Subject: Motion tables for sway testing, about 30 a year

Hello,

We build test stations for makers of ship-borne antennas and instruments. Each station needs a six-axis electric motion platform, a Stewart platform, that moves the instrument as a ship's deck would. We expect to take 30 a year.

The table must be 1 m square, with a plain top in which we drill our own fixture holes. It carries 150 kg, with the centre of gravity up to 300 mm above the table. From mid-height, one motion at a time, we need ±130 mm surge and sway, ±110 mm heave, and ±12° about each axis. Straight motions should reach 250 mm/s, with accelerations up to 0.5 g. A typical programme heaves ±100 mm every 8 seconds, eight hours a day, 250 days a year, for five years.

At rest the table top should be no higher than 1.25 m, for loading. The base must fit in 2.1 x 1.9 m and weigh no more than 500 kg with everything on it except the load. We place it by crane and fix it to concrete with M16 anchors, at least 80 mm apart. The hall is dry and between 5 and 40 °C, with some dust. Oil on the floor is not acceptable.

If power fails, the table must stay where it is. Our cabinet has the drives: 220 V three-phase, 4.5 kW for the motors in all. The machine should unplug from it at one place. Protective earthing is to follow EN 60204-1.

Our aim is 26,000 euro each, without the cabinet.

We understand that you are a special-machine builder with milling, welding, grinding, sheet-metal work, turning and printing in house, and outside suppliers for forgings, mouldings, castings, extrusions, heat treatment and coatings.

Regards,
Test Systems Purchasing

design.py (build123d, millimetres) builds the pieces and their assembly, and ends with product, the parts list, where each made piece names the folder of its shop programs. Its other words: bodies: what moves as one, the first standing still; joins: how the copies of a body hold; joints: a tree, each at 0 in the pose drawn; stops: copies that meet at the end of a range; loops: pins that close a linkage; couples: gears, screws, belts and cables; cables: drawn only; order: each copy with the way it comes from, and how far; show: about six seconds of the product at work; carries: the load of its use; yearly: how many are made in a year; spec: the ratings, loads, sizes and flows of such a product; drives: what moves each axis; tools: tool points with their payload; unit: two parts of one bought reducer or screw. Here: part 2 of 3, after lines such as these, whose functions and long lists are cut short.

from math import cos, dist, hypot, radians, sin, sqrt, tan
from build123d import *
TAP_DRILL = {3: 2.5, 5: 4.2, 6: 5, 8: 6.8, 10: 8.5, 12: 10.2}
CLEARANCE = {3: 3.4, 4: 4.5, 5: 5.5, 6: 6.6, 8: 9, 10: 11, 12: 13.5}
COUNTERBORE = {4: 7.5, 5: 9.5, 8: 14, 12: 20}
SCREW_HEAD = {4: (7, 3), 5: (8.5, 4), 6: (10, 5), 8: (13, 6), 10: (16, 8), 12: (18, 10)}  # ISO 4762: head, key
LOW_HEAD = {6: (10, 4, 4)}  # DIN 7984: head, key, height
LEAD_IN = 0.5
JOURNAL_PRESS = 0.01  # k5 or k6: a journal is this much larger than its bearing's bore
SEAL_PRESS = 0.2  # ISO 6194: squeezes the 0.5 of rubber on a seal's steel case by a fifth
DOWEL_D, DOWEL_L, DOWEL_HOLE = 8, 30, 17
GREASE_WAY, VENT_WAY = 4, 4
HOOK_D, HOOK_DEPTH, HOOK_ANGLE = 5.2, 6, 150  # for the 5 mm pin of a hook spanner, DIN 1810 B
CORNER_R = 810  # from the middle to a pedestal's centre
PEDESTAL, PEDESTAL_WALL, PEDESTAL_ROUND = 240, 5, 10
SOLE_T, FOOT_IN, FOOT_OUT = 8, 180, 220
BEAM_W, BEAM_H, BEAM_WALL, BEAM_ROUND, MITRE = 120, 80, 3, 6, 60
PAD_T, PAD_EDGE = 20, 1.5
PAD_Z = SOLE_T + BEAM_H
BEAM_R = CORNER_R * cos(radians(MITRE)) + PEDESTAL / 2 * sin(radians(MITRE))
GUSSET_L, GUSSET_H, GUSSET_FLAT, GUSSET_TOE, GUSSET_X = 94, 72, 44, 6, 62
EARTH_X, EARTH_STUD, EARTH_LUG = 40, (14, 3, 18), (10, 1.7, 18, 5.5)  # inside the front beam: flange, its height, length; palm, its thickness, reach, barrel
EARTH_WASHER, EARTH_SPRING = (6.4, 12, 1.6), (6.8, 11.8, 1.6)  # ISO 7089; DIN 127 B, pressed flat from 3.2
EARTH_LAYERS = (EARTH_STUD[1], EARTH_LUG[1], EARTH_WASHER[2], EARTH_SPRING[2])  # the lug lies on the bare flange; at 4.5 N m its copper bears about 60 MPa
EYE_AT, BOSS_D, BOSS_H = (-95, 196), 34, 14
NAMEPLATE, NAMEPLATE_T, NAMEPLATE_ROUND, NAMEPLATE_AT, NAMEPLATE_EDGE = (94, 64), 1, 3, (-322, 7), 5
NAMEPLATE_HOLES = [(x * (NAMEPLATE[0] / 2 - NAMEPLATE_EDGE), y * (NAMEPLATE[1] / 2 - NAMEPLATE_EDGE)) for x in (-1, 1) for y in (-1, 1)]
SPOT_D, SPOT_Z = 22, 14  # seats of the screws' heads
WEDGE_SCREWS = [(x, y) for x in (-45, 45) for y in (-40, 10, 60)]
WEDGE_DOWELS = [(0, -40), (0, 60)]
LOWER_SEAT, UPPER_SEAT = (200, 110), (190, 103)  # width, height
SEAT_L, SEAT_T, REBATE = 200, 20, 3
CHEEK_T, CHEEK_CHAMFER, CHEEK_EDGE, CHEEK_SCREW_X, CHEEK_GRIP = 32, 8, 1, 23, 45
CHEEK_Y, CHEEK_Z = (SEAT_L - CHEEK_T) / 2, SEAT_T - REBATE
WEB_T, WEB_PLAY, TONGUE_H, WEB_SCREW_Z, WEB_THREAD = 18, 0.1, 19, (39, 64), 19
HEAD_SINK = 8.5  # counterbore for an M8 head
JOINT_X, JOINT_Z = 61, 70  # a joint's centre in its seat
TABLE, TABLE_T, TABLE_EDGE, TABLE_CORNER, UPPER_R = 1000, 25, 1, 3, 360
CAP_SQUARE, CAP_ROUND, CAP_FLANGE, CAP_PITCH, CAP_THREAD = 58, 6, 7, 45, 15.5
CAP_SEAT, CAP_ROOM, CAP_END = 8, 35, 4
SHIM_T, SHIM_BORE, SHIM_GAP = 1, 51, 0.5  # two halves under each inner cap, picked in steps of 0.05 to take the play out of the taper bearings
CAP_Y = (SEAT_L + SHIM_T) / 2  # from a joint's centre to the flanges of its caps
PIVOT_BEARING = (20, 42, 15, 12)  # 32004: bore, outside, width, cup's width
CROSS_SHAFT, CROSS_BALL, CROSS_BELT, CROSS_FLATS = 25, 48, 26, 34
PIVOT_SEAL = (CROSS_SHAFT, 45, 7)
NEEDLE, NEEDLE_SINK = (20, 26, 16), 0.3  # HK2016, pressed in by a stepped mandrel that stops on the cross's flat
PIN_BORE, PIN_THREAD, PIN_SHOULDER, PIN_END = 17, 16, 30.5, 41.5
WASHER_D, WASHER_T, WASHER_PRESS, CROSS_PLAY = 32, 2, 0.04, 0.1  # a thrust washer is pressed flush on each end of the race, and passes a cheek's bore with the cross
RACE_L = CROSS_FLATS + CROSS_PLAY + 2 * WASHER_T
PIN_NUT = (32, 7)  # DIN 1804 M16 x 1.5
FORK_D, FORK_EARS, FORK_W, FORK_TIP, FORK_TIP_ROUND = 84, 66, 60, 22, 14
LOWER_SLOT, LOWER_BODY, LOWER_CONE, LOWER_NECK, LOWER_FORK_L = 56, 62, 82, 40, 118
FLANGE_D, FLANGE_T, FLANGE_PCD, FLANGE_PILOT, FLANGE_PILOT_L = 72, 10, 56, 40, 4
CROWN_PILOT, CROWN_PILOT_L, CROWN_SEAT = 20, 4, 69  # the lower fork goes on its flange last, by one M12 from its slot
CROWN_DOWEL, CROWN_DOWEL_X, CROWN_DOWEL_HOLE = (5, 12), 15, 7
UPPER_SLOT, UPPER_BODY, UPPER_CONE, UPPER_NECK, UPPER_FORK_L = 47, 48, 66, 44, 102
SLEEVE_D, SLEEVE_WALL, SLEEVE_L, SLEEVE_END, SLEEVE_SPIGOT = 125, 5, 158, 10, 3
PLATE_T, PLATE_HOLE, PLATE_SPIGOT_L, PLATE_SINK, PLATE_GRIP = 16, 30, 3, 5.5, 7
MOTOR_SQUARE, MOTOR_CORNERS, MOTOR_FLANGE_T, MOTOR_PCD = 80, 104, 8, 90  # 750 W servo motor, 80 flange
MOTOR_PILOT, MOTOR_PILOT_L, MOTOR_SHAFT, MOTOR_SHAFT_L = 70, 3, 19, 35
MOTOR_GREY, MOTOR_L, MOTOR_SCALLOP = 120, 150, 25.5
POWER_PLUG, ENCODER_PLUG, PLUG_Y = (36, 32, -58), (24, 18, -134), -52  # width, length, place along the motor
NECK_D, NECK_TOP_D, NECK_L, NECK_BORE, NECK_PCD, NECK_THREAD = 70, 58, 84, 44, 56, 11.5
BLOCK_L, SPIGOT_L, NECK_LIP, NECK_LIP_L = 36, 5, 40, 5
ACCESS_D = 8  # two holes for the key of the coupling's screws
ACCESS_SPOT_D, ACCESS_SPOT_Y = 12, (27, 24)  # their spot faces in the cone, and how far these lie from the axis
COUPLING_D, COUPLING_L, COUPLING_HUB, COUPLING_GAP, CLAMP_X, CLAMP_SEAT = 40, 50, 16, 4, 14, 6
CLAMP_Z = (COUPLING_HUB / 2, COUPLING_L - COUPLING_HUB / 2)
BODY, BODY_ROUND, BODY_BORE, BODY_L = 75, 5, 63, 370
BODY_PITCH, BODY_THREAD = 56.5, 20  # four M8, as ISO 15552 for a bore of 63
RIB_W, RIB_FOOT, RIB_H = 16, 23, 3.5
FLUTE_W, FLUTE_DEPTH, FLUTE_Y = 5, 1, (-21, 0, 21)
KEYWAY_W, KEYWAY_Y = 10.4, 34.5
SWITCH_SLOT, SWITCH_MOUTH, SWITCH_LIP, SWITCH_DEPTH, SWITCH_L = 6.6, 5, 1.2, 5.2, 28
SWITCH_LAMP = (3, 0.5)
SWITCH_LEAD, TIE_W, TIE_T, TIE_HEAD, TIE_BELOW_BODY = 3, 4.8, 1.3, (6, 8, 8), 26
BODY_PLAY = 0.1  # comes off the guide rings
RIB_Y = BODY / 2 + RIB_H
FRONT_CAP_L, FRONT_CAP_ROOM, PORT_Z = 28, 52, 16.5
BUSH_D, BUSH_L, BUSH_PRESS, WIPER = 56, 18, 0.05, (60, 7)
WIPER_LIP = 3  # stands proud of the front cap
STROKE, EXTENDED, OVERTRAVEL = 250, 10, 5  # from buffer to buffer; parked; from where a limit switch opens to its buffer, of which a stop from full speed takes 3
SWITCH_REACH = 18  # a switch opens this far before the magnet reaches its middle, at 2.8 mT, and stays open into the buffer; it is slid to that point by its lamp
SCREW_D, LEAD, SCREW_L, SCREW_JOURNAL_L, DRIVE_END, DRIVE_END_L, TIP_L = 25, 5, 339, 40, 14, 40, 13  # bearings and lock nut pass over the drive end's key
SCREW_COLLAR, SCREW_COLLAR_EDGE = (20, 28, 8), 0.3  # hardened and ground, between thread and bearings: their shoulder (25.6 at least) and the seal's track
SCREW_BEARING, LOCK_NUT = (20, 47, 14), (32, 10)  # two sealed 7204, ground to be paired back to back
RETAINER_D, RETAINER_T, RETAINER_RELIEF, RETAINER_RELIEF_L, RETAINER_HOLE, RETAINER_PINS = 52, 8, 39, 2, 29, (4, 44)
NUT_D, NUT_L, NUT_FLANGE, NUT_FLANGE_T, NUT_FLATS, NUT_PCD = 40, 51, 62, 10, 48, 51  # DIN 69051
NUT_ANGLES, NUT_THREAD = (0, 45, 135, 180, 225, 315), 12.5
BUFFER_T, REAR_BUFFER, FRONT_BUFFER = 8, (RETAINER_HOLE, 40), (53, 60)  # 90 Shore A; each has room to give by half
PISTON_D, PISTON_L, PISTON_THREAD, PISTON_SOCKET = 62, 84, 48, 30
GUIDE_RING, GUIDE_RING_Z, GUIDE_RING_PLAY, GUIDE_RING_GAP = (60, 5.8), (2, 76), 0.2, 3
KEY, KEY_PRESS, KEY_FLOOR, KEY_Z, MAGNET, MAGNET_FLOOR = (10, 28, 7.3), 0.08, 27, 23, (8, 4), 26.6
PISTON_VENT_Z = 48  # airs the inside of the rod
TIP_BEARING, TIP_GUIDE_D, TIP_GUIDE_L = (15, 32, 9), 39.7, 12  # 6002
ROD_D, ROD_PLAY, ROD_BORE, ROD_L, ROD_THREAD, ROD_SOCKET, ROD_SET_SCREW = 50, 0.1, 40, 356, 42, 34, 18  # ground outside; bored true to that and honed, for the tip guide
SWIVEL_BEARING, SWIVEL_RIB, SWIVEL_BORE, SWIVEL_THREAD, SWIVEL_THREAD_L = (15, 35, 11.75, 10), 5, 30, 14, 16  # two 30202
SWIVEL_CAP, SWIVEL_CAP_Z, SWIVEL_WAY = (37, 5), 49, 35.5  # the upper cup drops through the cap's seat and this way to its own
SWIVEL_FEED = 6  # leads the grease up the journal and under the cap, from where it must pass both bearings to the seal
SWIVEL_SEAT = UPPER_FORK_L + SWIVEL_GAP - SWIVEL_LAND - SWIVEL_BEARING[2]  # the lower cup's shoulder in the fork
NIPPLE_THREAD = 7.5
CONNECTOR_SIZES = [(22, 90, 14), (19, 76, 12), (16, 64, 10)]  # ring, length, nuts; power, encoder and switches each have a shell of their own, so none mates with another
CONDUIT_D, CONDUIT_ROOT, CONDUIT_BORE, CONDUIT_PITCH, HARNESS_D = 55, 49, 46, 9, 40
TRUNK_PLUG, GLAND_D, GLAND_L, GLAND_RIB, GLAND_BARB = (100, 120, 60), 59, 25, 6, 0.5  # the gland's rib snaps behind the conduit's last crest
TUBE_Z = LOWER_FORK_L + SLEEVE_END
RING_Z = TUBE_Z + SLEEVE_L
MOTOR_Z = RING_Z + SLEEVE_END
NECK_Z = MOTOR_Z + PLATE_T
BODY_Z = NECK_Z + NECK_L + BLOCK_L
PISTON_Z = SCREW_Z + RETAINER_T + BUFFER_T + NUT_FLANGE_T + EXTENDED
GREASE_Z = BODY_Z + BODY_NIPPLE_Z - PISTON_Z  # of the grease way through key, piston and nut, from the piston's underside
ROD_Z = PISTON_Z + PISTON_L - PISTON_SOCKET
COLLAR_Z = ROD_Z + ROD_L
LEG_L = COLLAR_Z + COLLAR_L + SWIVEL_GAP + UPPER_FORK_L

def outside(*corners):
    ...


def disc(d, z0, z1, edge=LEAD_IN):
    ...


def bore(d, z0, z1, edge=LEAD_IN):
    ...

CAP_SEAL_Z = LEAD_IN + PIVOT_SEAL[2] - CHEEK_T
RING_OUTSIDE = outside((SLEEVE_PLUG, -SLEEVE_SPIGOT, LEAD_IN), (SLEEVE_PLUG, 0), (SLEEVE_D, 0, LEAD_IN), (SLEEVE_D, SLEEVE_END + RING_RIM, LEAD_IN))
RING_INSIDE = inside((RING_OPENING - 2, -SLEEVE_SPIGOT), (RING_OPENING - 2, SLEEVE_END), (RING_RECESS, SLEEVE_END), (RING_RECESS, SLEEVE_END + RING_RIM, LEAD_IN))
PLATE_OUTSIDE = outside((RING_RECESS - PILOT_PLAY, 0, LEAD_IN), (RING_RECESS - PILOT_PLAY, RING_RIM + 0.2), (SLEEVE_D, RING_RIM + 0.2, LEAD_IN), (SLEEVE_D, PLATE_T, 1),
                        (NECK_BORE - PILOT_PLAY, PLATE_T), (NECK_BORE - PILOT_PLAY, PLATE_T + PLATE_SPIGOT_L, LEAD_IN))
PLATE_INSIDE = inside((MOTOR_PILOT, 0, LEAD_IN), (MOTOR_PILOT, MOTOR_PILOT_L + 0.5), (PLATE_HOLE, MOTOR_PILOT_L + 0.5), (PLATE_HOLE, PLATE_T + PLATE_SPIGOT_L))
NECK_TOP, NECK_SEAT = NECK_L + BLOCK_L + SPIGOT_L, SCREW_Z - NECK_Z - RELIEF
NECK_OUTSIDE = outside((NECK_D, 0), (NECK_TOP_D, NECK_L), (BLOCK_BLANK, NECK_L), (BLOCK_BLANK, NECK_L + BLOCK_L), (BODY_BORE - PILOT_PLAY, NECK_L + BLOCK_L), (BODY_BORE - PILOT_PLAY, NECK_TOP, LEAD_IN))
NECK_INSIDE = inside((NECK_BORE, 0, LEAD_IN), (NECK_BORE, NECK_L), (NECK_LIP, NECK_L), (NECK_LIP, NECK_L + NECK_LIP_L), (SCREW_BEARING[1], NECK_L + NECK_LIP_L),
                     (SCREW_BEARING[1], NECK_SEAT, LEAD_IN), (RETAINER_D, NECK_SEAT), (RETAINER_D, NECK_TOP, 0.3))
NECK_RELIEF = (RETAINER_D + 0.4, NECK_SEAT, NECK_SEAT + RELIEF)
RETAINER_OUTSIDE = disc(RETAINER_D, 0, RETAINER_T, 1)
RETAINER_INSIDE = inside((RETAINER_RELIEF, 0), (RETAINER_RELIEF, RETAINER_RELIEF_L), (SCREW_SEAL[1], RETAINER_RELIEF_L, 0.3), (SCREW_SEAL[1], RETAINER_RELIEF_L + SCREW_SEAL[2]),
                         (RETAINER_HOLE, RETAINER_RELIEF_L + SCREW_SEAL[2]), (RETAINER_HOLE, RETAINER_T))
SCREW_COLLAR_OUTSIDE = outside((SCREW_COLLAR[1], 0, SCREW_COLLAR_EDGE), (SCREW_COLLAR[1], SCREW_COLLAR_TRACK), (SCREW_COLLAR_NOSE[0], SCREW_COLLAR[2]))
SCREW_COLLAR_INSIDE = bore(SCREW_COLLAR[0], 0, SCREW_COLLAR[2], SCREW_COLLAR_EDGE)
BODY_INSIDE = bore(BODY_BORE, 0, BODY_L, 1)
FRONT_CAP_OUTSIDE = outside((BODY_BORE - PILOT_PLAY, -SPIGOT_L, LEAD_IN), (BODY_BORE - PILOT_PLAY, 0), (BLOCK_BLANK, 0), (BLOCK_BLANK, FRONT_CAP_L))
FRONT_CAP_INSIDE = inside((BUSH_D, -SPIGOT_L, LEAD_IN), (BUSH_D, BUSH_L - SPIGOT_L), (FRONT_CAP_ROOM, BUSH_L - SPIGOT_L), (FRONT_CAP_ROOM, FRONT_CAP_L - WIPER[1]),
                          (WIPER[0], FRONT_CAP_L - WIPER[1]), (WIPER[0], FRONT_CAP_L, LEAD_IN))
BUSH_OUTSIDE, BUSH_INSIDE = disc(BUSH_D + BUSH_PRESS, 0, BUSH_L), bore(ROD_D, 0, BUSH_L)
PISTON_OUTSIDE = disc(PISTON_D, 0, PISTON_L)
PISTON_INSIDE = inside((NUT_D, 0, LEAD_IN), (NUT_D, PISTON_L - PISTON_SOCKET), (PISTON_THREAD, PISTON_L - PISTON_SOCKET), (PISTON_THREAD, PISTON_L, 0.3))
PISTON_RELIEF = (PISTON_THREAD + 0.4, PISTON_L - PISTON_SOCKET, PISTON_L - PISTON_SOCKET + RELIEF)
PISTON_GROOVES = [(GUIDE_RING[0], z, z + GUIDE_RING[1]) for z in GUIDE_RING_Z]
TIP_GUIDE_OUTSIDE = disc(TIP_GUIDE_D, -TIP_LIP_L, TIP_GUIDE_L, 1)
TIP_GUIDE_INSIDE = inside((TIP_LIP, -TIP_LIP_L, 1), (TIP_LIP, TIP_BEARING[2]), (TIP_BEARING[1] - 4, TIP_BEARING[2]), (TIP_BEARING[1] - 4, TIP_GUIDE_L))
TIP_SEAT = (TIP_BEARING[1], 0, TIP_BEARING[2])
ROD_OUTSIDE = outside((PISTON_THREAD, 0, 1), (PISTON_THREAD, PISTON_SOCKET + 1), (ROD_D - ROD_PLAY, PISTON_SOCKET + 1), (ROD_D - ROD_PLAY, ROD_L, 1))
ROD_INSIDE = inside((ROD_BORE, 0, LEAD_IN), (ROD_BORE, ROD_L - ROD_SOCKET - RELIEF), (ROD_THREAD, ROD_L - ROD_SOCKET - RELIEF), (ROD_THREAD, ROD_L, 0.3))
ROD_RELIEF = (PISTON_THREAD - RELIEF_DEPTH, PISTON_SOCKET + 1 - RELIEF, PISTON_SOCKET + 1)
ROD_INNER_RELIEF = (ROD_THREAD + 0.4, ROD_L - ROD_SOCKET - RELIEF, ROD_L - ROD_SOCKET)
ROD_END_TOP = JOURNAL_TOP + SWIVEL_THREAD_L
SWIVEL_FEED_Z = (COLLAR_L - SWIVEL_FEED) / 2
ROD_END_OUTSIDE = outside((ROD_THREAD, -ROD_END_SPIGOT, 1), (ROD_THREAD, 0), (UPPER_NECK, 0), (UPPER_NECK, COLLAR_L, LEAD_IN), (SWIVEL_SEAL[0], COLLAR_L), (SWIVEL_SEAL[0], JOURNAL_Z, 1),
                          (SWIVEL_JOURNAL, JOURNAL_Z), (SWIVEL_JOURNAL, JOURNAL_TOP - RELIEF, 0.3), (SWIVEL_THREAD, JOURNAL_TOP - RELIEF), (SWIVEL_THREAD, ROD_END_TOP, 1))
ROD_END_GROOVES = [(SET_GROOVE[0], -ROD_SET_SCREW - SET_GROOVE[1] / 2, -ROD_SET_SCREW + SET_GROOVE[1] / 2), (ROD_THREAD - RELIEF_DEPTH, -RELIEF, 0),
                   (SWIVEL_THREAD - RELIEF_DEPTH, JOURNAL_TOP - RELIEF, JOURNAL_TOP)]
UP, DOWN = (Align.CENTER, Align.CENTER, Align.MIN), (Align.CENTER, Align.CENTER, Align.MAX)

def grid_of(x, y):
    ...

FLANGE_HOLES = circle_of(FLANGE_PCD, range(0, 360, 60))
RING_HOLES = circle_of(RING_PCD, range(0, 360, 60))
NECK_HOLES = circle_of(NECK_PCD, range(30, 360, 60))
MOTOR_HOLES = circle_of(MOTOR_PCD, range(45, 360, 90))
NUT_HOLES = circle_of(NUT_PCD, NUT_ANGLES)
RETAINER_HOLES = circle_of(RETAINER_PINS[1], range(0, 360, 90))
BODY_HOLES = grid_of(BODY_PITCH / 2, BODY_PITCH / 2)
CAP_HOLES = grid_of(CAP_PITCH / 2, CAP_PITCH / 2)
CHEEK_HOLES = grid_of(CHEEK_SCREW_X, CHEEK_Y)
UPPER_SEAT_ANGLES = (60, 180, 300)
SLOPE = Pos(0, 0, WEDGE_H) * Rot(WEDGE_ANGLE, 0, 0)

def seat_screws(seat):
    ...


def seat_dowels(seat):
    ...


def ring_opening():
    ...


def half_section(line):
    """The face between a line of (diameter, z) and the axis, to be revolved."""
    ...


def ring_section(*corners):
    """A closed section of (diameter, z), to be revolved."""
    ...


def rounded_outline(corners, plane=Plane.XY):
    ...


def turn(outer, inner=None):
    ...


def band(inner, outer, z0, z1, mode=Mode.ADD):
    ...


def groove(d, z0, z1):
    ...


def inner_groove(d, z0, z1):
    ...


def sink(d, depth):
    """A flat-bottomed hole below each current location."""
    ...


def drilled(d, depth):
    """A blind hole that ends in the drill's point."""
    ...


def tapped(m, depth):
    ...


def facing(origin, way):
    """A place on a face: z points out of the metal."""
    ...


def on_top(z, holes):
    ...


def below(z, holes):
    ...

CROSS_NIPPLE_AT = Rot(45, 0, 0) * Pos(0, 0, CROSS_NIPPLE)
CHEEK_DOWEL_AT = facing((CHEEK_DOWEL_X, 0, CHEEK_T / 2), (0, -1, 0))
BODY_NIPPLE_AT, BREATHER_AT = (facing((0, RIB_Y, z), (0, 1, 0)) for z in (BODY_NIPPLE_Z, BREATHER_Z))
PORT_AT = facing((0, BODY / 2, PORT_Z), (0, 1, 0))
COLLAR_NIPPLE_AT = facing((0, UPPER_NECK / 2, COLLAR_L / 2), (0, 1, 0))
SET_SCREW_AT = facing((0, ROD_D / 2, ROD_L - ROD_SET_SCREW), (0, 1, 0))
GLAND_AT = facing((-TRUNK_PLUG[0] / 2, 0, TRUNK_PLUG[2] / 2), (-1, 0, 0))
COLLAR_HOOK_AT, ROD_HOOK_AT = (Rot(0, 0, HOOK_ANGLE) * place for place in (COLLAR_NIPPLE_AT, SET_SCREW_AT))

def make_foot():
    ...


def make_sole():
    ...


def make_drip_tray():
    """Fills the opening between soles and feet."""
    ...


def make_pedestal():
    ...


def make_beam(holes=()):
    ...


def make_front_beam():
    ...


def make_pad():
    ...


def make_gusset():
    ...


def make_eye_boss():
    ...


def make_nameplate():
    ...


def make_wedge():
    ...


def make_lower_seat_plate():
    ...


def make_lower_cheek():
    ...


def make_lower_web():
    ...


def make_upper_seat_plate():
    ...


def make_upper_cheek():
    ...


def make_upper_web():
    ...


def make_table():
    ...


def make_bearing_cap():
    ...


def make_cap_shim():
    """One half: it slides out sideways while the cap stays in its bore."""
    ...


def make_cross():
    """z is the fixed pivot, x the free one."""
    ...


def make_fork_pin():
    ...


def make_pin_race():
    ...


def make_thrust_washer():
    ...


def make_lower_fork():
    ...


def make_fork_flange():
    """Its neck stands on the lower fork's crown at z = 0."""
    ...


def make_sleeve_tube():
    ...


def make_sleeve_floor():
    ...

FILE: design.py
def make_sleeve_ring():
    with BuildPart() as ring:
        turn(RING_OUTSIDE, RING_INSIDE)
        extrude(rounded_outline(ring_opening()), SLEEVE_END, both=True, mode=Mode.SUBTRACT)
        with Locations(*RING_HOLES):
            Hole(5 / 2)
    return ring.part


def make_motor_plate():
    with BuildPart() as plate:
        turn(PLATE_OUTSIDE, PLATE_INSIDE)
        with Locations(*on_top(PLATE_T, RING_HOLES)):
            CounterBoreHole(CLEARANCE[5] / 2, COUNTERBORE[5] / 2, PLATE_SINK)
        with Locations(*below(0, NECK_HOLES)):
            CounterBoreHole(CLEARANCE[5] / 2, COUNTERBORE[5] / 2, PLATE_T - PLATE_GRIP)
        with Locations(*MOTOR_HOLES):
            Hole(6 / 2)
    return plate.part


def make_neck():
    with BuildPart() as neck:
        turn(NECK_OUTSIDE, NECK_INSIDE)
        inner_groove(*NECK_RELIEF)
        with BuildSketch():
            RectangleRounded(BODY, BODY, BODY_ROUND)
        extrude(amount=NECK_TOP, mode=Mode.INTERSECT)
        with Locations(*on_top(NECK_L + BLOCK_L, BODY_HOLES)):
            sink(CLEARANCE[8], BLOCK_L)
        with Locations(*below(0, NECK_HOLES)):
            tapped(5, NECK_THREAD)
        for z, y in zip(CLAMP_Z, ACCESS_SPOT_Y):
            with Locations(facing((CLAMP_X, -NECK_D / 2, COUPLING_GAP + z), (0, -1, 0))):
                sink(ACCESS_SPOT_D, NECK_D / 2 - y)
                sink(ACCESS_D, NECK_D / 2)
    return neck.part


def make_bearing_retainer():
    with BuildPart() as retainer:
        turn(RETAINER_OUTSIDE, RETAINER_INSIDE)
        with Locations(*on_top(RETAINER_T, RETAINER_HOLES)):  # for a pin spanner
            drilled(RETAINER_PINS[0], RETAINER_T / 2)
    return retainer.part


def make_screw_collar():
    with BuildPart() as collar:
        turn(SCREW_COLLAR_OUTSIDE, SCREW_COLLAR_INSIDE)
    return collar.part


# ---------------------------------------------------------------- cylinder
def body_section(hollow=BODY_BORE):
    """The extrusion: a keyway under the outer rib, a switch slot in the inner one."""
    with BuildSketch() as section:
        RectangleRounded(BODY, BODY, BODY_ROUND)
        Polygon((RIB_FOOT / 2, -BODY / 2), (RIB_FOOT / 2, BODY / 2), (RIB_W / 2, RIB_Y), (-RIB_W / 2, RIB_Y), (-RIB_FOOT / 2, BODY / 2), (-RIB_FOOT / 2, -BODY / 2), (-RIB_W / 2, -RIB_Y), (RIB_W / 2, -RIB_Y), align=None)
        with Locations(*[(side * BODY / 2, y) for side in (-1, 1) for y in FLUTE_Y]):
            Rectangle(2 * FLUTE_DEPTH, FLUTE_W, mode=Mode.SUBTRACT)
        Circle(hollow / 2, mode=Mode.SUBTRACT)
        Rectangle(KEYWAY_W, KEYWAY_Y, align=(Align.CENTER, Align.MIN), mode=Mode.SUBTRACT)
        with Locations((0, -RIB_Y)):
            Rectangle(SWITCH_MOUTH, 2 * SWITCH_DEPTH, mode=Mode.SUBTRACT)
        with Locations((0, SWITCH_LIP - RIB_Y)):
            Rectangle(SWITCH_SLOT, SWITCH_DEPTH - SWITCH_LIP, align=(Align.CENTER, Align.MIN), mode=Mode.SUBTRACT)
        with Locations(*BODY_HOLES):
            Circle(TAP_DRILL[8] / 2, mode=Mode.SUBTRACT)
    return section.sketch


def make_cylinder_body():
    with BuildPart() as body:
        extrude(body_section(), BODY_L)
        for lead_in in (BODY_INSIDE[:2], BODY_INSIDE[2:]):
            revolve(half_section(lead_in), Axis.Z, mode=Mode.SUBTRACT)
        with Locations(*below(0, BODY_HOLES), *on_top(BODY_L, BODY_HOLES)):
            sink(8, BODY_THREAD)
        with Locations(BODY_NIPPLE_AT):
            sink(6, RIB_Y - BODY_BORE / 2)
        with Locations(BREATHER_AT):
            sink(8, RIB_Y - BODY_BORE / 2)
    return body.part


def make_front_cap():
    with BuildPart() as cap:
        turn(FRONT_CAP_OUTSIDE, FRONT_CAP_INSIDE)
        with BuildSketch():
            RectangleRounded(BODY, BODY, BODY_ROUND)
        extrude(amount=FRONT_CAP_L, both=True, mode=Mode.INTERSECT)
        with Locations(*on_top(FRONT_CAP_L, BODY_HOLES)):
            sink(CLEARANCE[8], FRONT_CAP_L)
            sink(COUNTERBORE[8], HEAD_SINK)
        with Locations(PORT_AT):
            sink(6, NIPPLE_THREAD)
            sink(TAP_DRILL[6], BODY / 2)
    return cap.part


def make_rod_bush():
    with BuildPart() as bush:
        turn(BUSH_OUTSIDE, BUSH_INSIDE)
    return bush.part


def make_piston():
    with BuildPart() as piston:
        turn(PISTON_OUTSIDE, PISTON_INSIDE)
        inner_groove(*PISTON_RELIEF)
        for seat in PISTON_GROOVES:
            groove(*seat)
        with Locations(*below(0, NUT_HOLES)):
            tapped(6, NUT_THREAD)
        with BuildSketch(Plane.XZ.offset(-KEY_FLOOR)):
            with Locations((0, KEY_Z)):
                SlotOverall(KEY[1], KEY[0], rotation=90)
        extrude(amount=-KEY[2], mode=Mode.SUBTRACT)
        with Locations(facing((0, -PISTON_D / 2, KEY_Z), (0, -1, 0))):
            sink(MAGNET[0] + 0.1, PISTON_D / 2 - MAGNET_FLOOR)
        for d, z in ((GREASE_WAY, GREASE_Z), (VENT_WAY, PISTON_VENT_Z)):
            with Locations(facing((0, PISTON_D / 2, z), (0, 1, 0))):
                sink(d, PISTON_D / 2)
    return piston.part


def make_guide_key():
    with BuildPart() as key:
        with BuildSketch():
            SlotOverall(KEY[1] + KEY_PRESS, KEY[0] + KEY_PRESS)  # tight in its pocket; the keyway's roof keeps it there
        extrude(amount=KEY[2])
        with Locations((GREASE_Z - KEY_Z, 0)):
            Hole(GREASE_WAY / 2)
    return key.part


def make_tip_guide():
    with BuildPart() as guide:
        turn(TIP_GUIDE_OUTSIDE, TIP_GUIDE_INSIDE)
        inner_groove(*TIP_SEAT)
    return guide.part


def make_rod():
    with BuildPart() as rod:
        turn(ROD_OUTSIDE, ROD_INSIDE)
        groove(*ROD_RELIEF)
        inner_groove(*ROD_INNER_RELIEF)
        with Locations(SET_SCREW_AT):
            sink(6, ROD_D / 2)
        with Locations(ROD_HOOK_AT):
            sink(HOOK_D, HOOK_DEPTH)
    return rod.part


def make_rod_end():
    with BuildPart() as end:
        turn(ROD_END_OUTSIDE)
        for relief in ROD_END_GROOVES:
            groove(*relief)
        with Locations(COLLAR_NIPPLE_AT):
            sink(6, NIPPLE_THREAD)
            sink(TAP_DRILL[6], UPPER_NECK / 2)
        with Locations((0, 0, ROD_END_TOP)):
            sink(SWIVEL_FEED, ROD_END_TOP - SWIVEL_FEED_Z)
        with Locations(COLLAR_HOOK_AT):
            drilled(HOOK_D, HOOK_DEPTH)
    return end.part


def plain_ring(inner, outer, length):
    with BuildPart() as ring:
        band(inner, outer, 0, length)
    return ring.part


def bearing_ring(inner, outer, length):
    with BuildPart() as ring:
        turn(disc(outer, 0, length, 0.3), bore(inner, 0, length, 0.3))
    return ring.part


def make_rear_buffer():
    return plain_ring(*REAR_BUFFER, BUFFER_T)


def make_front_buffer():
    return plain_ring(*FRONT_BUFFER, BUFFER_T)


# ---------------------------------------------------------------- bought parts
def hexagon(across_flats, z=0):
    with BuildSketch(Plane.XY.offset(z)) as sketch:
        RegularPolygon(across_flats / 2, 6, major_radius=False, rotation=30)
    return sketch.sketch


def make_socket_screw(m, length, low_head=False):
    head, key, height = LOW_HEAD[m] if low_head else (*SCREW_HEAD[m], m)
    with BuildPart() as screw:
        turn(outside((m, -length, 0.6), (m, 0), (head, 0), (head, height, m / 10)))
        extrude(hexagon(key, height), -0.55 * m, mode=Mode.SUBTRACT)
    return screw.part


def make_set_screw(m, length):
    with BuildPart() as screw:
        turn(outside((m, -length, m / 10), (m, 0)))
        extrude(hexagon(m / 2), -2, mode=Mode.SUBTRACT)
    return screw.part


def make_pan_screw():
    with BuildPart() as screw:
        turn(outside((3, -6, 0.35), (3, 0), (5.6, 0), (5.6, 2.4, 1.2)))
        with Locations((0, 0, 2.4)):
            Box(3, 0.7, 2.6, mode=Mode.SUBTRACT)
            Box(0.7, 3, 2.6, mode=Mode.SUBTRACT)
    return screw.part


def make_dowel(d, length):
    with BuildPart() as dowel:
        turn(disc(d, 0, length, d / 10))
    return dowel.part


def make_round_nut(m, d, length):
    with BuildPart() as nut:
        turn(disc(d, 0, length, 1), [(m, 0), (m, length)])
        with PolarLocations(d / 2, 4):
            Box(5, 5, length, align=UP, mode=Mode.SUBTRACT)
    return nut.part


def make_insert_nut(m, across_flats, steel, height):
    """A nylon ring in its crown locks it."""
    with BuildPart() as nut:
        extrude(hexagon(across_flats), steel)
        turn(outside((0.94 * across_flats, 0), (0.94 * across_flats, height, m / 10)))
        Hole(m / 2)
    return nut.part


def make_earth_stud():
    flange, flange_h, length = EARTH_STUD
    with BuildPart() as stud:
        turn(outside((flange, 0), (flange, flange_h), (6, flange_h), (6, length, 0.6)))
    return stud.part


def make_earth_lug():
    """Its wire leaves along x."""
    palm, thickness, reach, barrel = EARTH_LUG
    with BuildPart() as lug:
        with BuildSketch():
            SlotCenterPoint((palm / 4, 0), (palm / 2, 0), palm)
        extrude(amount=thickness)
        with Locations(Location((reach, 0, barrel / 2), (0, 90, 0))):
            Cylinder(barrel / 2, reach / 2, align=DOWN)
        Hole(6.4 / 2)
    return lug.part


def make_spring_washer(inner, outer, thickness):
    with BuildPart() as washer:
        band(inner, outer, 0, thickness)
        with Locations(Location((outer / 2, 0, thickness / 2), (30, 0, 0))):  # the slanting split
            Box(outer / 2, 0.4, 4 * thickness, mode=Mode.SUBTRACT)
    return washer.part


def make_cable_tie():
    """Drawn tight round the bearing block and the two switch leads."""
    def loop(gap):
        half, lead = BODY / 2 + gap, BODY / 2 + SWITCH_LEAD + gap
        return rounded_outline([(-half, -half, BODY_ROUND + gap), (-2 * SWITCH_LEAD, -lead), (2 * SWITCH_LEAD, -lead), *[(x, y, BODY_ROUND + gap) for x, y in grid_of(half, half)[1:]]])

    outer, inner = loop(TIE_T), loop(0)
    with BuildPart() as tie:
        extrude(outer, TIE_W / 2, both=True)
        with Locations((BODY / 2, -BODY / 4)):
            Box(*TIE_HEAD, align=(Align.MIN, Align.CENTER, Align.CENTER))
        extrude(inner, TIE_W, both=True, mode=Mode.SUBTRACT)
    return tie.part


def make_eye_bolt():
    with BuildPart() as eye:
        turn(outside((12, -20.5, 1), (12, 0), (30, 0), (30, 4.5), (7, 10)))
        with Locations(Location((0, 0, 26), (90, 0, 0))):
            Torus(21, 6)
    return eye.part


def make_grease_nipple():
    with BuildPart() as nipple:
        turn(outside((6, -5.5, 0.6), (6, 0)))
        extrude(hexagon(7), 3)
        turn([(6, 3), (4.9, 4.4), (4.9, 5.8), (6.5, 6.8), (6.5, 7.9), (3.2, 10.5)])
        inner_groove(2, 10, 10.5)  # its ball is left out
        inner_groove(2.5, -5.5, 3)
    return nipple.part


def make_breather():
    """A brass body under a cone of sintered bronze."""
    with BuildPart() as breather:
        turn(outside((8, -5.5, 0.6), (8, 0)))
        extrude(hexagon(10), 3)
        turn([(8.5, 3), (6.5, 10.5)], [(5.5, -5.5), (5.5, 3), (3.5, 9)])
    return breather.part


def make_flush_nipple():
    with BuildPart() as nipple:
        turn(outside((6, -5.5, 0.6), (6, 0)))
        extrude(hexagon(7), 3)
        turn([(6, 3), (6, 3.1)], [(2, 2.2), (5, 3.1)])
        inner_groove(2.5, -5.5, 1.5)
    return nipple.part


def make_taper_cup(d, outer, width, cup):
    """Its back lies on z = 0."""
    with BuildPart() as ring:
        revolve(ring_section((outer - 6.8, 0), (outer - 1, 0), (outer, 0.5), (outer, cup), (outer - 2.4, cup)), Axis.Z)
    return ring.part


def make_taper_cone(d, outer, width, cup):
    """Its back lies on z = width."""
    race = [(outer - 6.9 + 4.4 * z / cup, z) for z in (1.5, cup - 0.5)]  # rollers and cage as one cone
    with BuildPart() as ring:
        revolve(ring_section((d, 0.75), (d + 5, 0.75), (d + 5, 1.5), *race, (d + 9, width - 1.5), (d + 9, width), (d + 1.2, width), (d, width - 0.6)), Axis.Z)
    return ring.part


def make_angular_ring(is_inner):
    """A ring of a 7204."""
    d, outer, width = SCREW_BEARING
    track = [(outer - 10, 4), (outer - 5, 6), (outer - 5, width - 6), (outer - 10, width - 4)]
    with BuildPart() as ring:
        if is_inner:  # balls and cage as one rib
            turn([(d + 10, 0), (d + 10, 4), *[(across - 0.1, z) for across, z in track], (d + 10, width - 4), (d + 10, width)], [(d, 0), (d, width)])
        else:
            turn(disc(outer, 0, width), [(outer - 10, 0), *track, (outer - 10, width)])
    return ring.part

def make_needle_cup():
    d, outer, width = NEEDLE
    with BuildPart() as cup:
        turn(disc(outer, 0, width), [(d + 1, 0), (d + 1, 1), (outer - 2, 1), (outer - 2, width - 1), (d + 1, width - 1), (d + 1, width)])
    return cup.part


def make_needles():
    d, outer, width = NEEDLE
    with BuildPart() as needles:
        band(d + 0.03, outer - 2, 1.1, width - 1.1)  # needles and cage as one ring that stays with the cup
    return needles.part


def make_lip_seal(d, outer, width):
    """Its closed back lies on z = 0."""
    outer += SEAL_PRESS
    with BuildPart() as seal:
        revolve(ring_section((d + 2, 0), (outer - 1, 0), (outer, 0.5), (outer, width), (outer - 2.5, width), (outer - 2.5, 2), (d + 4, 2), (d + 3.5, width - 1), (d + 1.5, width - 1), (d, width - 2)), Axis.Z)
    return seal.part


def make_rod_wiper():
    """Its case stands on z = 0. The single lip points up and out: it scrapes the rod with its edge, and spent grease lifts it from below."""
    d, outer, case = ROD_D - ROD_PLAY, WIPER[0] + SEAL_PRESS, WIPER[1]
    tip = case + WIPER_LIP
    with BuildPart() as wiper:
        revolve(ring_section((d + 4, 0), (outer - 1, 0), (outer, 0.5), (outer, case), (d + 5.5, case), (d + 1.4, tip - 0.3), (d, tip), (d, tip - 0.3), (d + 3, case - 1)), Axis.Z)
    return wiper.part


def make_sealing_cap():
    d, width = SWIVEL_CAP
    with BuildPart() as cap:
        turn(outside((d + SEAL_PRESS, 0), (d + SEAL_PRESS, width, 0.3)), [(d - 4, 1.5), (d - 4, width)])
    return cap.part


def make_guide_ring():
    """Split, so that it springs over the piston into its groove."""
    with BuildPart() as ring:
        band(GUIDE_RING[0], BODY_BORE - BODY_PLAY, GUIDE_RING_PLAY / 2, GUIDE_RING[1] - GUIDE_RING_PLAY / 2)
        Box(BODY_BORE, GUIDE_RING_GAP, GUIDE_RING[1], align=(Align.MIN, Align.CENTER, Align.MIN), mode=Mode.SUBTRACT)
    return ring.part


def make_magnet():
    with BuildPart() as magnet:
        turn(disc(MAGNET[0], 0, MAGNET[1], 0.2))
    return magnet.part


def make_circlip():
    with BuildPart() as clip:
        with BuildSketch():
            with Locations((0, 0.45)):
                Circle(8.9)
            with Locations((-3.35, -7.5), (3.35, -7.5)):
                Rectangle(3.4, 5)
            Circle(14.3 / 2, mode=Mode.SUBTRACT)
            Rectangle(3.3, 12, align=(Align.CENTER, Align.MAX), mode=Mode.SUBTRACT)
        extrude(amount=1)
    return clip.part


def key_bar(width, length, z, x):
    """A round-ended key that lies along z, with its floor at -x."""
    with BuildSketch(Plane.YZ.offset(-x)) as sketch:
        with Locations((0, z)):
            SlotOverall(length, width, rotation=90)
    return sketch.sketch


SCREW_KEY = (5, 16, 9.5 - SCREW_JOURNAL_L - DRIVE_END_L, DRIVE_END / 2 - 3)


def make_ball_screw():
    """Rolled 25 x 5, its ends machined by its maker. The hardened thread runs out in a square face, against which the lock nut clamps collar and bearings; these meet on z = 0."""
    nominal, journal, tip = SCREW_BEARING[0], SCREW_BEARING[0] + JOURNAL_PRESS, TIP_BEARING[0] + JOURNAL_PRESS
    seat, end = -2 * SCREW_BEARING[2], -SCREW_JOURNAL_L - DRIVE_END_L
    with BuildPart() as screw:
        turn(outside((DRIVE_END, end, LEAD_IN), (DRIVE_END, -SCREW_JOURNAL_L), (nominal, -SCREW_JOURNAL_L, LEAD_IN), (nominal, seat), (journal, seat + 1), (journal, SCREW_COLLAR[2]), (SCREW_D, SCREW_COLLAR[2]),
                     (SCREW_D, SCREW_L, 2.5), (tip, SCREW_L), (tip, SCREW_L + TIP_L, LEAD_IN)))
        groove(nominal - 1.4, seat, seat + 1.5)
        groove(14.3, SCREW_L + TIP_BEARING[2], SCREW_L + TIP_BEARING[2] + 1.1)
        extrude(key_bar(*SCREW_KEY), -SCREW_KEY[0], mode=Mode.SUBTRACT)
    return screw.part


def make_screw_key():
    with BuildPart() as key:
        with BuildSketch():
            SlotOverall(SCREW_KEY[1], SCREW_KEY[0] + 0.03)  # tight in a P9 keyway
        extrude(amount=SCREW_KEY[0])
        chamfer(key.edges().filter_by(Plane.XY), 0.3)
    return key.part


def make_ball_nut():
    """The seat of its flange lies on z = 0."""
    with BuildPart() as nut:
        turn(outside((NUT_FLANGE, -NUT_FLANGE_T), (NUT_FLANGE, 0), (NUT_D - 0.02, 0), (NUT_D - 0.02, NUT_L - NUT_FLANGE_T, 0.8)))
        Box(NUT_FLANGE, NUT_FLATS, 2 * NUT_L, mode=Mode.INTERSECT)
        Hole(SCREW_D / 2 + 0.2)
        with Locations(*on_top(0, NUT_HOLES)):
            sink(CLEARANCE[6], NUT_FLANGE_T)
        groove(NUT_D - 2, GREASE_Z - GREASE_WAY / 2, GREASE_Z + GREASE_WAY / 2)
        with Locations(facing((0, NUT_D / 2, GREASE_Z), (0, 1, 0))):  # from the groove to the balls
            sink(GREASE_WAY - 1, NUT_D / 2)
    return nut.part


def make_coupling():
    """Two keyed clamping hubs, two disc packs and a spacer."""
    with BuildPart() as coupling:
        turn(disc(COUPLING_D, 0, COUPLING_L))
        for z in (COUPLING_HUB, COUPLING_L - COUPLING_HUB - 2):
            groove(COUPLING_D - 6, z, z + 2)
        inner_groove(COUPLING_D - 12, COUPLING_HUB, COUPLING_L - COUPLING_HUB)
        for z, shaft, key in zip(CLAMP_Z, (MOTOR_SHAFT, DRIVE_END), (6, SCREW_KEY[0])):
            with Locations((0, 0, z)):
                Cylinder(shaft / 2, COUPLING_HUB, mode=Mode.SUBTRACT)
                Box(shaft / 2 + 2.8, key, COUPLING_HUB, align=(Align.MAX, Align.CENTER, Align.CENTER), mode=Mode.SUBTRACT)
                Box(COUPLING_D, 1.5, COUPLING_HUB, align=(Align.MIN, Align.CENTER, Align.CENTER), mode=Mode.SUBTRACT)
            with Locations(facing((CLAMP_X, -COUPLING_D / 2, z), (0, -1, 0))):
                sink(COUNTERBORE[4], COUPLING_D / 2 - CLAMP_SEAT)
                sink(CLEARANCE[4], COUPLING_D / 2)
                sink(4, COUPLING_D)
    return coupling.part


# Inside the servo motor, from its flange face: diameter, from, to
MOTOR_FRONT_BEARING, MOTOR_STATOR, MOTOR_REAR_BEARING, MOTOR_BRAKE, MOTOR_BOARD = (42, -12, 0), (74, -74, -16), (32, -87, -78), (68, -118, -92), (50, -136, -134.4)


def make_motor_housing():
    """The flange face lies on z = 0, the shaft points up."""
    with BuildPart() as housing:
        with BuildSketch():
            Rectangle(MOTOR_SQUARE, MOTOR_SQUARE)
            Circle(MOTOR_CORNERS / 2, mode=Mode.INTERSECT)
        extrude(amount=-MOTOR_GREY)
        with BuildSketch(Plane.XY.offset(-MOTOR_FLANGE_T)):  # room for the screws and their key
            with GridLocations(2 * MOTOR_SCALLOP + 30, 2 * MOTOR_SCALLOP + 30, 2, 2):
                RectangleRounded(30, 30, 6)
        extrude(amount=-MOTOR_GREY, mode=Mode.SUBTRACT)
        Cylinder((MOTOR_PILOT - 0.02) / 2, MOTOR_PILOT_L, align=UP)
        with Locations(*on_top(0, MOTOR_HOLES)):
            sink(CLEARANCE[6], MOTOR_FLANGE_T)
        Hole(12)
        for room in (MOTOR_FRONT_BEARING, MOTOR_STATOR, MOTOR_REAR_BEARING, (MOTOR_BRAKE[0], -MOTOR_GREY, MOTOR_BRAKE[2])):
            inner_groove(*room)
    return housing.part


def make_motor_bearing(d, outer, z0, z1):
    with BuildPart() as bearing:
        band(d + 0.04, outer, z0, z1)
    return bearing.part


def make_motor_stator():
    d, z0, z1 = MOTOR_STATOR
    with BuildPart() as stator:
        band(41, d, z0 + 10, z1 - 10)  # laminations
        band(46, d - 6, z0 + 1, z1 - 1)  # windings
    return stator.part


def make_motor_brake():
    d, z0, z1 = MOTOR_BRAKE
    with BuildPart() as brake:
        band(24, d, z0, z1)
        inner_groove(d - 10, z1 - 7.1, z1 - 2.9)  # between armature and pressure plate
    return brake.part


def make_motor_cover():
    with BuildPart() as cover:
        turn(outside((MOTOR_SQUARE - 8, -MOTOR_L, 3), (MOTOR_SQUARE - 8, -MOTOR_GREY)), [(MOTOR_BOARD[0], 3 - MOTOR_L), (MOTOR_BOARD[0], -MOTOR_GREY)])
        with Locations((0, -MOTOR_SQUARE / 2, ENCODER_PLUG[2])):
            Box(ENCODER_PLUG[0], 10, ENCODER_PLUG[1], align=(Align.CENTER, Align.MIN, Align.CENTER))
    return cover.part


def make_encoder_board():
    d, z0, z1 = MOTOR_BOARD
    with BuildPart() as board:
        turn([(d, z0), (d, z1)])
        with Locations((0, 0, z0)):
            Box(14, 14, 1.4, align=DOWN)  # the encoder's chip
        with Locations((15, 0, z1)):
            Box(8, 8, 2, align=UP)  # reads the disc
    return board.part


def make_motor_rotor():
    """Shaft, magnets, brake disc and encoder disc."""
    magnets, brake, code = (MOTOR_STATOR[1] + 10, MOTOR_STATOR[2] - 10), MOTOR_BRAKE[2] - 3, MOTOR_BOARD[2] + 3
    with BuildPart() as rotor:
        turn(outside((9, code), (9, -MOTOR_GREY), (15, -MOTOR_GREY), (15, MOTOR_STATOR[1]), (20, MOTOR_STATOR[1]), (20, MOTOR_PILOT_L), (MOTOR_SHAFT, MOTOR_PILOT_L), (MOTOR_SHAFT, MOTOR_SHAFT_L, LEAD_IN)))
        band(20, 40, *magnets)
        band(15, MOTOR_BRAKE[0] - 12, brake - 4, brake)
        band(9, 38, code, code + 1.5)
        extrude(key_bar(6, 25, MOTOR_SHAFT_L - 14.5, MOTOR_SHAFT / 2 - 3.5), -6)
    return rotor.part


def make_motor_plug(width, length, z):
    with BuildPart() as plug:
        with BuildSketch(Plane.XZ.offset(MOTOR_SQUARE / 2)):
            with Locations((0, z)):
                RectangleRounded(width, length, 3)
        extrude(amount=-PLUG_Y - MOTOR_SQUARE / 2)
    return plug.part


def make_limit_switch():
    """Its shoulders bear on the slot's lips at y = 0; its own set screw presses it there."""
    with BuildPart() as switch:
        Box(SWITCH_SLOT - 0.3, SWITCH_DEPTH - SWITCH_LIP - 0.3, SWITCH_L, align=(Align.CENTER, Align.MIN, Align.CENTER))
        Box(SWITCH_MOUTH - 0.3, SWITCH_LIP, SWITCH_L, align=(Align.CENTER, Align.MAX, Align.CENTER))
        with Locations(facing((0, 0, SWITCH_L / 2 - 4), (0, -1, 0))):
            Hole(3 / 2)
        with Locations(facing((0, -SWITCH_LIP, SWITCH_L / 8), (0, -1, 0))):
            Cylinder(SWITCH_LAMP[0] / 2, SWITCH_LAMP[1], align=UP)
    return switch.part


def make_connector(d, length, nut):
    """Plug and socket, mated, with two gland nuts and the coupling ring."""
    with BuildPart() as connector:
        Cylinder(d / 3, length, align=UP)
        turn(outside((d - 3, 0, nut / 5), (d - 3, nut)))
        turn(disc(d, (length - nut) / 2, (length + nut) / 2, 1))
        turn(outside((d - 3, length - nut), (d - 3, length, nut / 5)))
    return connector.part


def make_trunk_plug():
    with BuildPart() as plug:
        Box(*TRUNK_PLUG, align=UP)
        fillet(plug.edges().filter_by(Axis.X), 8)
        with Locations(GLAND_AT):
            Cylinder(GLAND_D / 2, GLAND_L, align=UP)
            Cylinder(CONDUIT_D / 2 + 0.1, GLAND_L, align=UP, mode=Mode.SUBTRACT)
        with Locations(GLAND_AT * Pos(0, 0, CONDUIT_PITCH / 2)):
            Cylinder(GLAND_D / 2, GLAND_RIB)
            Cylinder(CONDUIT_D / 2 - GLAND_BARB, GLAND_RIB, mode=Mode.SUBTRACT)
    return plug.part


def make_conduit():
    """Corrugated, with a smooth liner; drawn as it lies."""
    steps = 2 * round(CONDUIT_WAY.length / CONDUIT_PITCH)
    stations = [Plane(CONDUIT_WAY @ (k / steps), x_dir=(CONDUIT_WAY % (k / steps)).cross(Vector(0, 0, 1)), z_dir=CONDUIT_WAY % (k / steps)) for k in range(steps + 1)]
    with BuildPart() as conduit:
        loft([Face(Wire.make_circle((CONDUIT_D, CONDUIT_ROOT)[k % 2] / 2, station)) for k, station in enumerate(stations)], ruled=True)
        loft([Face(Wire.make_circle(CONDUIT_BORE / 2, station)) for station in stations[::2]], ruled=True, mode=Mode.SUBTRACT)
    return conduit.part


# ---------------------------------------------------------------- where everything stands
LEGS = range(6)
SIDES = (1, -1)
CORNERS = [Rot(0, 0, angle) * Pos(0, CORNER_R) for angle in (0, 120, 240)]
BEAMS = [Rot(0, 0, angle) * Pos(0, -BEAM_R) for angle in (0, 120, 240)]
WEDGES = [corner * Pos(0, 0, PAD_Z + PAD_T) for corner in CORNERS]
EYES = [corner * Pos(side * EYE_AT[0], EYE_AT[1], SOLE_T) for corner, side in zip(CORNERS, (1, 1, -1))]
LOWER_SEATS = [wedge * SLOPE for wedge in WEDGES]


def joint_centre(seat, leg):
    return (seat * Pos(SIDES[leg % 2] * JOINT_X, -SHIM_T / 2, JOINT_Z)).position


def upper_seats(table):
    return [table * Rot(0, 0, angle) * Pos(0, UPPER_R) * Rot(0, 180, 0) for angle in UPPER_SEAT_ANGLES]


def upper_seat_of(leg):
    return (leg - 1) // 2 % 3


def leg_ends(table, leg):
    return joint_centre(LOWER_SEATS[leg // 2], leg), joint_centre(upper_seats(table)[upper_seat_of(leg)], leg)


def table_height():
    """Of the table's underside, with all legs LEG_L long."""
    foot, head = leg_ends(Pos(0, 0, 0), 0)
    return foot.Z - head.Z + sqrt(LEG_L**2 - hypot(head.X - foot.X, head.Y - foot.Y) ** 2)


TABLE_AT = Pos(0, 0, table_height())
UPPER_SEATS = upper_seats(TABLE_AT)
SEATS = LOWER_SEATS + UPPER_SEATS
SEAT_SIZES = 3 * [LOWER_SEAT] + 3 * [UPPER_SEAT]


def joint_places(joint):
    """Joints 0 to 5 are the lower ones, 6 to 11 the upper: the seat at the joint's centre, the cross, the fork."""
    leg = joint % 6
    centre, other = leg_ends(TABLE_AT, leg)[:: 1 if joint < 6 else -1]
    seat = Plane(LOWER_SEATS[leg // 2] if joint < 6 else UPPER_SEATS[upper_seat_of(leg)])
    pin, nipple_side = seat.y_dir.cross(other - centre), 1 if joint < 6 else -1
    return [Plane(centre, x_dir=x, z_dir=z).location for x, z in ((seat.x_dir, seat.z_dir), (pin * nipple_side, seat.y_dir * nipple_side), (pin, other - centre))]


PIVOTS, CROSSES, FORKS = zip(*map(joint_places, range(12)))
LOWER_FORKS, UPPER_FORKS = FORKS[:6], FORKS[6:]
PINS = [fork * Rot(0, 90, 0) for fork in FORKS]
PIN_SIDES = [SIDES[joint % 2] * (1 if joint < 6 else -1) for joint in range(12)]  # a lower pin goes in from outside the seat, an upper one from between the two legs
BOTH_WAYS = [Rot(0, 0, 0), Rot(180, 0, 0)]
CAPS = [pivot * Rot(-90, 0, 0) * way * Pos(0, 0, CAP_Y) for pivot in PIVOTS for way in BOTH_WAYS]
CHEEKS = [seat * Rot(0, 0, angle) * Pos(0, CHEEK_T - SEAT_L / 2, CHEEK_Z) * Rot(90, 0, 0) for seat in SEATS for angle in (0, 180)]
WEBS = [seat * Plane.YZ.offset((WEB_PLAY - WEB_T) / 2).location for seat in SEATS]
ROD_TURNS = (265, 300, 170, 5, -85, 40)  # rod and rod end stop where their threads are tight
ROD_END_TURNS = (270, 295, 175, 105, -45, 35)
RODS = [leg * Pos(0, 0, ROD_Z) * Rot(0, 0, angle) for leg, angle in zip(LOWER_FORKS, ROD_TURNS)]
ROD_ENDS = [leg * Pos(0, 0, COLLAR_Z) * Rot(0, 0, angle) for leg, angle in zip(LOWER_FORKS, ROD_END_TURNS)]
SWIVEL_BEARINGS = [Pos(0, 0, SWIVEL_SEAT), Pos(0, 0, SWIVEL_SEAT - SWIVEL_RIB) * Rot(180, 0, 0)]
SWITCH_Z = [PISTON_Z - EXTENDED + KEY_Z + travel for travel in (OVERTRAVEL - SWITCH_REACH, STROKE - OVERTRAVEL + SWITCH_REACH)]
SWITCHES = [Pos(0, SWITCH_LIP - RIB_Y, z) for z in SWITCH_Z]
TIE_Z = BODY_Z - TIE_BELOW_BODY
EARTH = BEAMS[0] * Plane((EARTH_X, BEAM_W / 2, SOLE_T + BEAM_H / 2), x_dir=(1, 0, 0), z_dir=(0, 1, 0)).location
NAMEPLATE_PLACE = BEAMS[0] * Pos(*NAMEPLATE_AT, PAD_Z)
# Power, encoder and switch connector of a leg, in its corner: the leg's end of each, and its heading. They hang on their cables, and rest on the base's ledges here
LEDGE_Y = -(FOOT_IN + PEDESTAL / 2) / 2
ALONG_BEAM = (cos(radians(MITRE)), -sin(radians(MITRE)))
ON_LEDGE = [(PEDESTAL / 2 + run * ALONG_BEAM[0], LEDGE_Y + run * ALONG_BEAM[1], *ALONG_BEAM) for run in (55, 200)]
CONNECTOR_PLACES = [ON_LEDGE[0], (100, LEDGE_Y, -0.85, -0.5), ON_LEDGE[1]]
# Their slack, as places and headings: the motor's two cables hang in bows, and the switch leads fall to a loop in the drip tray
SLACK = [[((120, -350, 210), (0, 0, -1))], [((80, -290, 170), (0, 0, -1))], [((120, -335, 170), (0, 0, -1)), ((60, -320, 5), (-0.6, 1, 0)), ((95, -245, 5), (1, 0, 0))]]
CONNECTORS = [[CORNERS[leg // 2] * facing((SIDES[leg % 2] * x, y, SOLE_T + size[0] / 2), (SIDES[leg % 2] * u, v, 0)) for leg in LEGS] for (x, y, u, v), size in zip(CONNECTOR_PLACES, CONNECTOR_SIZES)]
TRUNK_PLUG_AT = Pos(1040, -662)  # goes into the cabinet; the conduit is some metres longer
GLAND_MOUTH, GLAND_FLOOR = ((TRUNK_PLUG_AT * GLAND_AT * Pos(0, 0, z)).position for z in (GLAND_L, 0))
CONDUIT_WAY = Wire([Spline((12, -255, 60), (65, -385, 100), (128, -505, 123), (205, -592, 113), (350, -678, 50), (480, -698, 30), (720, -668, 29.5), GLAND_MOUTH, tangents=((0.38, -1, 0.28), (1, 0, 0))),
                    Line(GLAND_MOUTH, GLAND_FLOOR)])


def copies(piece, frames, *places):
    """The piece at each of the places, in each of the frames."""
    return [frame * place * piece for frame in frames for place in places or [Pos(0, 0, 0)]]


def in_legs(piece, z, *places):
    return copies(piece, [leg * Pos(0, 0, z) for leg in LOWER_FORKS], *places)


def up(*heights):
    return [Pos(0, 0, z) for z in heights]


def both_ends(z):
    return [way * Pos(0, 0, z) for way in BOTH_WAYS]


if __name__ == "__main__":
    m6x20, m8x40, m10x35, dowel, nipple = make_socket_screw(6, 20), make_socket_screw(8, 40), make_socket_screw(10, 35), make_dowel(DOWEL_D, DOWEL_L), make_grease_nipple()
    assembly = Compound(children=[
        *copies(make_foot(), CORNERS[:2]),  # Foot
        CORNERS[2] * Pos(0, 0, SOLE_T) * Rot(0, 180, 0) * make_foot(),  # Foot-3
        *copies(make_sole(), BEAMS),  # Sole
        make_drip_tray(),  # Drip tray-1
        *copies(make_pedestal(), CORNERS, Pos(0, 0, SOLE_T)),  # Pedestal
        BEAMS[0] * Pos(0, 0, SOLE_T + BEAM_H / 2) * make_front_beam(),  # Front beam-1
        *copies(make_beam(), BEAMS[1:], Pos(0, 0, SOLE_T + BEAM_H / 2)),  # Beam
        *copies(make_pad(), CORNERS, Pos(0, 0, PAD_Z)),  # Pad
        *copies(make_gusset(), CORNERS, *[Pos(side * GUSSET_X - SOLE_T / 2, PEDESTAL / 2, SOLE_T) * Plane.YZ.location for side in SIDES]),  # Gusset
        *copies(make_eye_boss(), EYES),  # Eye boss
        *[eye * Pos(0, 0, BOSS_H) * Rot(0, 0, angle) * make_eye_bolt() for eye, angle in zip(EYES, (90, 70, 75))],  # Lifting eye
        NAMEPLATE_PLACE * make_nameplate(),  # Nameplate-1
        *copies(make_pan_screw(), [NAMEPLATE_PLACE], *on_top(NAMEPLATE_T, NAMEPLATE_HOLES)),  # Nameplate screw
        EARTH * make_earth_stud(),  # Earth stud-1
        EARTH * Pos(0, 0, EARTH_LAYERS[0]) * make_earth_lug(),  # Earth lug-1
        EARTH * Pos(0, 0, sum(EARTH_LAYERS[:2])) * plain_ring(*EARTH_WASHER),  # Earth washer-1
        EARTH * Pos(0, 0, sum(EARTH_LAYERS[:3])) * make_spring_washer(*EARTH_SPRING),  # Earth spring washer-1
        EARTH * Pos(0, 0, sum(EARTH_LAYERS)) * make_insert_nut(6, 10, 5.2, 7),  # Earth nut-1
        *copies(make_wedge(), WEDGES),  # Wedge
        *copies(make_socket_screw(12, 30), WEDGES, *on_top(SPOT_Z, WEDGE_SCREWS)),  # Wedge screw
        *copies(dowel, WEDGES, *on_top(-DOWEL_HOLE, WEDGE_DOWELS)),  # Wedge dowel
        *copies(make_lower_seat_plate(), LOWER_SEATS),  # Lower seat plate
        *copies(make_lower_cheek(), CHEEKS[:6]),  # Lower cheek
        *copies(make_lower_web(), WEBS[:3]),  # Lower web
        *copies(make_upper_seat_plate(), UPPER_SEATS),  # Upper seat plate
        *copies(make_upper_cheek(), CHEEKS[6:]),  # Upper cheek
        *copies(make_upper_web(), WEBS[3:]),  # Upper web
        *[seat * place * dowel for seat, size in zip(SEATS, SEAT_SIZES) for place in on_top(-DOWEL_HOLE, seat_dowels(size))],  # Seat dowel
        *copies(dowel, CHEEKS, CHEEK_DOWEL_AT * Pos(0, 0, -DOWEL_HOLE)),  # Cheek dowel
        *copies(plain_ring(10.5, 20, 2), LOWER_SEATS, *on_top(SEAT_T, seat_screws(LOWER_SEAT))),  # Seat washer
        *copies(m10x35, LOWER_SEATS, *on_top(SEAT_T + 2, seat_screws(LOWER_SEAT))),  # Seat screw
        *copies(m10x35, UPPER_SEATS, *on_top(SEAT_T, seat_screws(UPPER_SEAT))),  # Seat screw
        *copies(make_socket_screw(8, 60), SEATS, *on_top(CHEEK_Z + CHEEK_GRIP, CHEEK_HOLES)),  # Cheek screw
        *copies(m8x40, CHEEKS, *[Pos(0, z - CHEEK_Z, CHEEK_T - HEAD_SINK) for z in WEB_SCREW_Z]),  # Web screw
        TABLE_AT * make_table(),  # Table-1
        *copies(make_cross(), CROSSES),  # Cross
        *copies(nipple, CROSSES, CROSS_NIPPLE_AT),  # Cross nipple
        *copies(make_bearing_cap(), CAPS),  # Bearing cap
        *copies(make_cap_shim(), CAPS[1::2], *[Pos(0, 0, -SHIM_T) * Rot(0, 0, angle) for angle in (90, 270)]),  # Cap shim
        *copies(m6x20, CAPS, *on_top(CAP_FLANGE, CAP_HOLES)),  # Cap screw
        *copies(make_taper_cup(*PIVOT_BEARING), CAPS, Pos(0, 0, -CAP_SEAT) * Rot(180, 0, 0)),  # Pivot cup
        *copies(make_taper_cone(*PIVOT_BEARING), CAPS, Pos(0, 0, -CAP_SEAT) * Rot(180, 0, 0)),  # Pivot cone
        *copies(make_lip_seal(*PIVOT_SEAL), CAPS, Pos(0, 0, CAP_SEAL_Z - PIVOT_SEAL[2])),  # Pivot seal
        *copies(make_needle_cup(), PINS, *both_ends(CROSS_FLATS / 2 - NEEDLE_SINK - NEEDLE[2])),  # Needle cup
        *copies(make_needles(), PINS, *both_ends(CROSS_FLATS / 2 - NEEDLE_SINK - NEEDLE[2])),  # Needles
        *copies(make_pin_race(), PINS, Pos(0, 0, -RACE_L / 2)),  # Pin race
        *copies(make_thrust_washer(), PINS, *both_ends(RACE_L / 2 - WASHER_T)),  # Thrust washer
        *copies(make_fork_pin(), PINS),  # Fork pin
        *copies(make_round_nut(PIN_THREAD, *PIN_NUT), PINS, *both_ends(FORK_EARS / 2)),  # Pin nut
        *copies(make_lower_fork(), LOWER_FORKS),  # Lower fork
        *in_legs(make_socket_screw(12, 30), 0, *below(CROWN_SEAT, [(0, 0)])),  # Crown screw
        *in_legs(make_dowel(*CROWN_DOWEL), LOWER_CONE, *below(CROWN_DOWEL_HOLE, [(CROWN_DOWEL_X, 0)])),  # Crown dowel
        *in_legs(make_fork_flange(), LOWER_CONE),  # Fork flange
        *in_legs(m6x20, LOWER_FORK_L, *below(-FLANGE_T, FLANGE_HOLES)),  # Fork screw
        *in_legs(make_sleeve_floor(), LOWER_FORK_L),  # Sleeve floor
        *in_legs(make_sleeve_tube(), TUBE_Z),  # Sleeve tube
        *in_legs(make_sleeve_ring(), RING_Z),  # Sleeve ring
        *in_legs(make_motor_plate(), MOTOR_Z),  # Motor plate
        *in_legs(make_socket_screw(5, 20), NECK_Z, *on_top(-PLATE_SINK, RING_HOLES)),  # Sleeve screw
        *in_legs(make_socket_screw(5, 16), NECK_Z, *below(-PLATE_GRIP, NECK_HOLES)),  # Neck screw
        *in_legs(m6x20, MOTOR_Z, *below(-MOTOR_FLANGE_T, MOTOR_HOLES)),  # Motor screw
        *in_legs(make_motor_housing(), MOTOR_Z),  # Motor housing
        *in_legs(make_motor_stator(), MOTOR_Z),  # Motor stator
        *in_legs(make_motor_rotor(), MOTOR_Z),  # Motor rotor
        *in_legs(make_motor_bearing(20, *MOTOR_FRONT_BEARING), MOTOR_Z),  # Motor front bearing
        *in_legs(make_motor_bearing(15, *MOTOR_REAR_BEARING), MOTOR_Z),  # Motor rear bearing
        *in_legs(make_motor_brake(), MOTOR_Z),  # Motor brake
        *in_legs(make_encoder_board(), MOTOR_Z),  # Encoder board
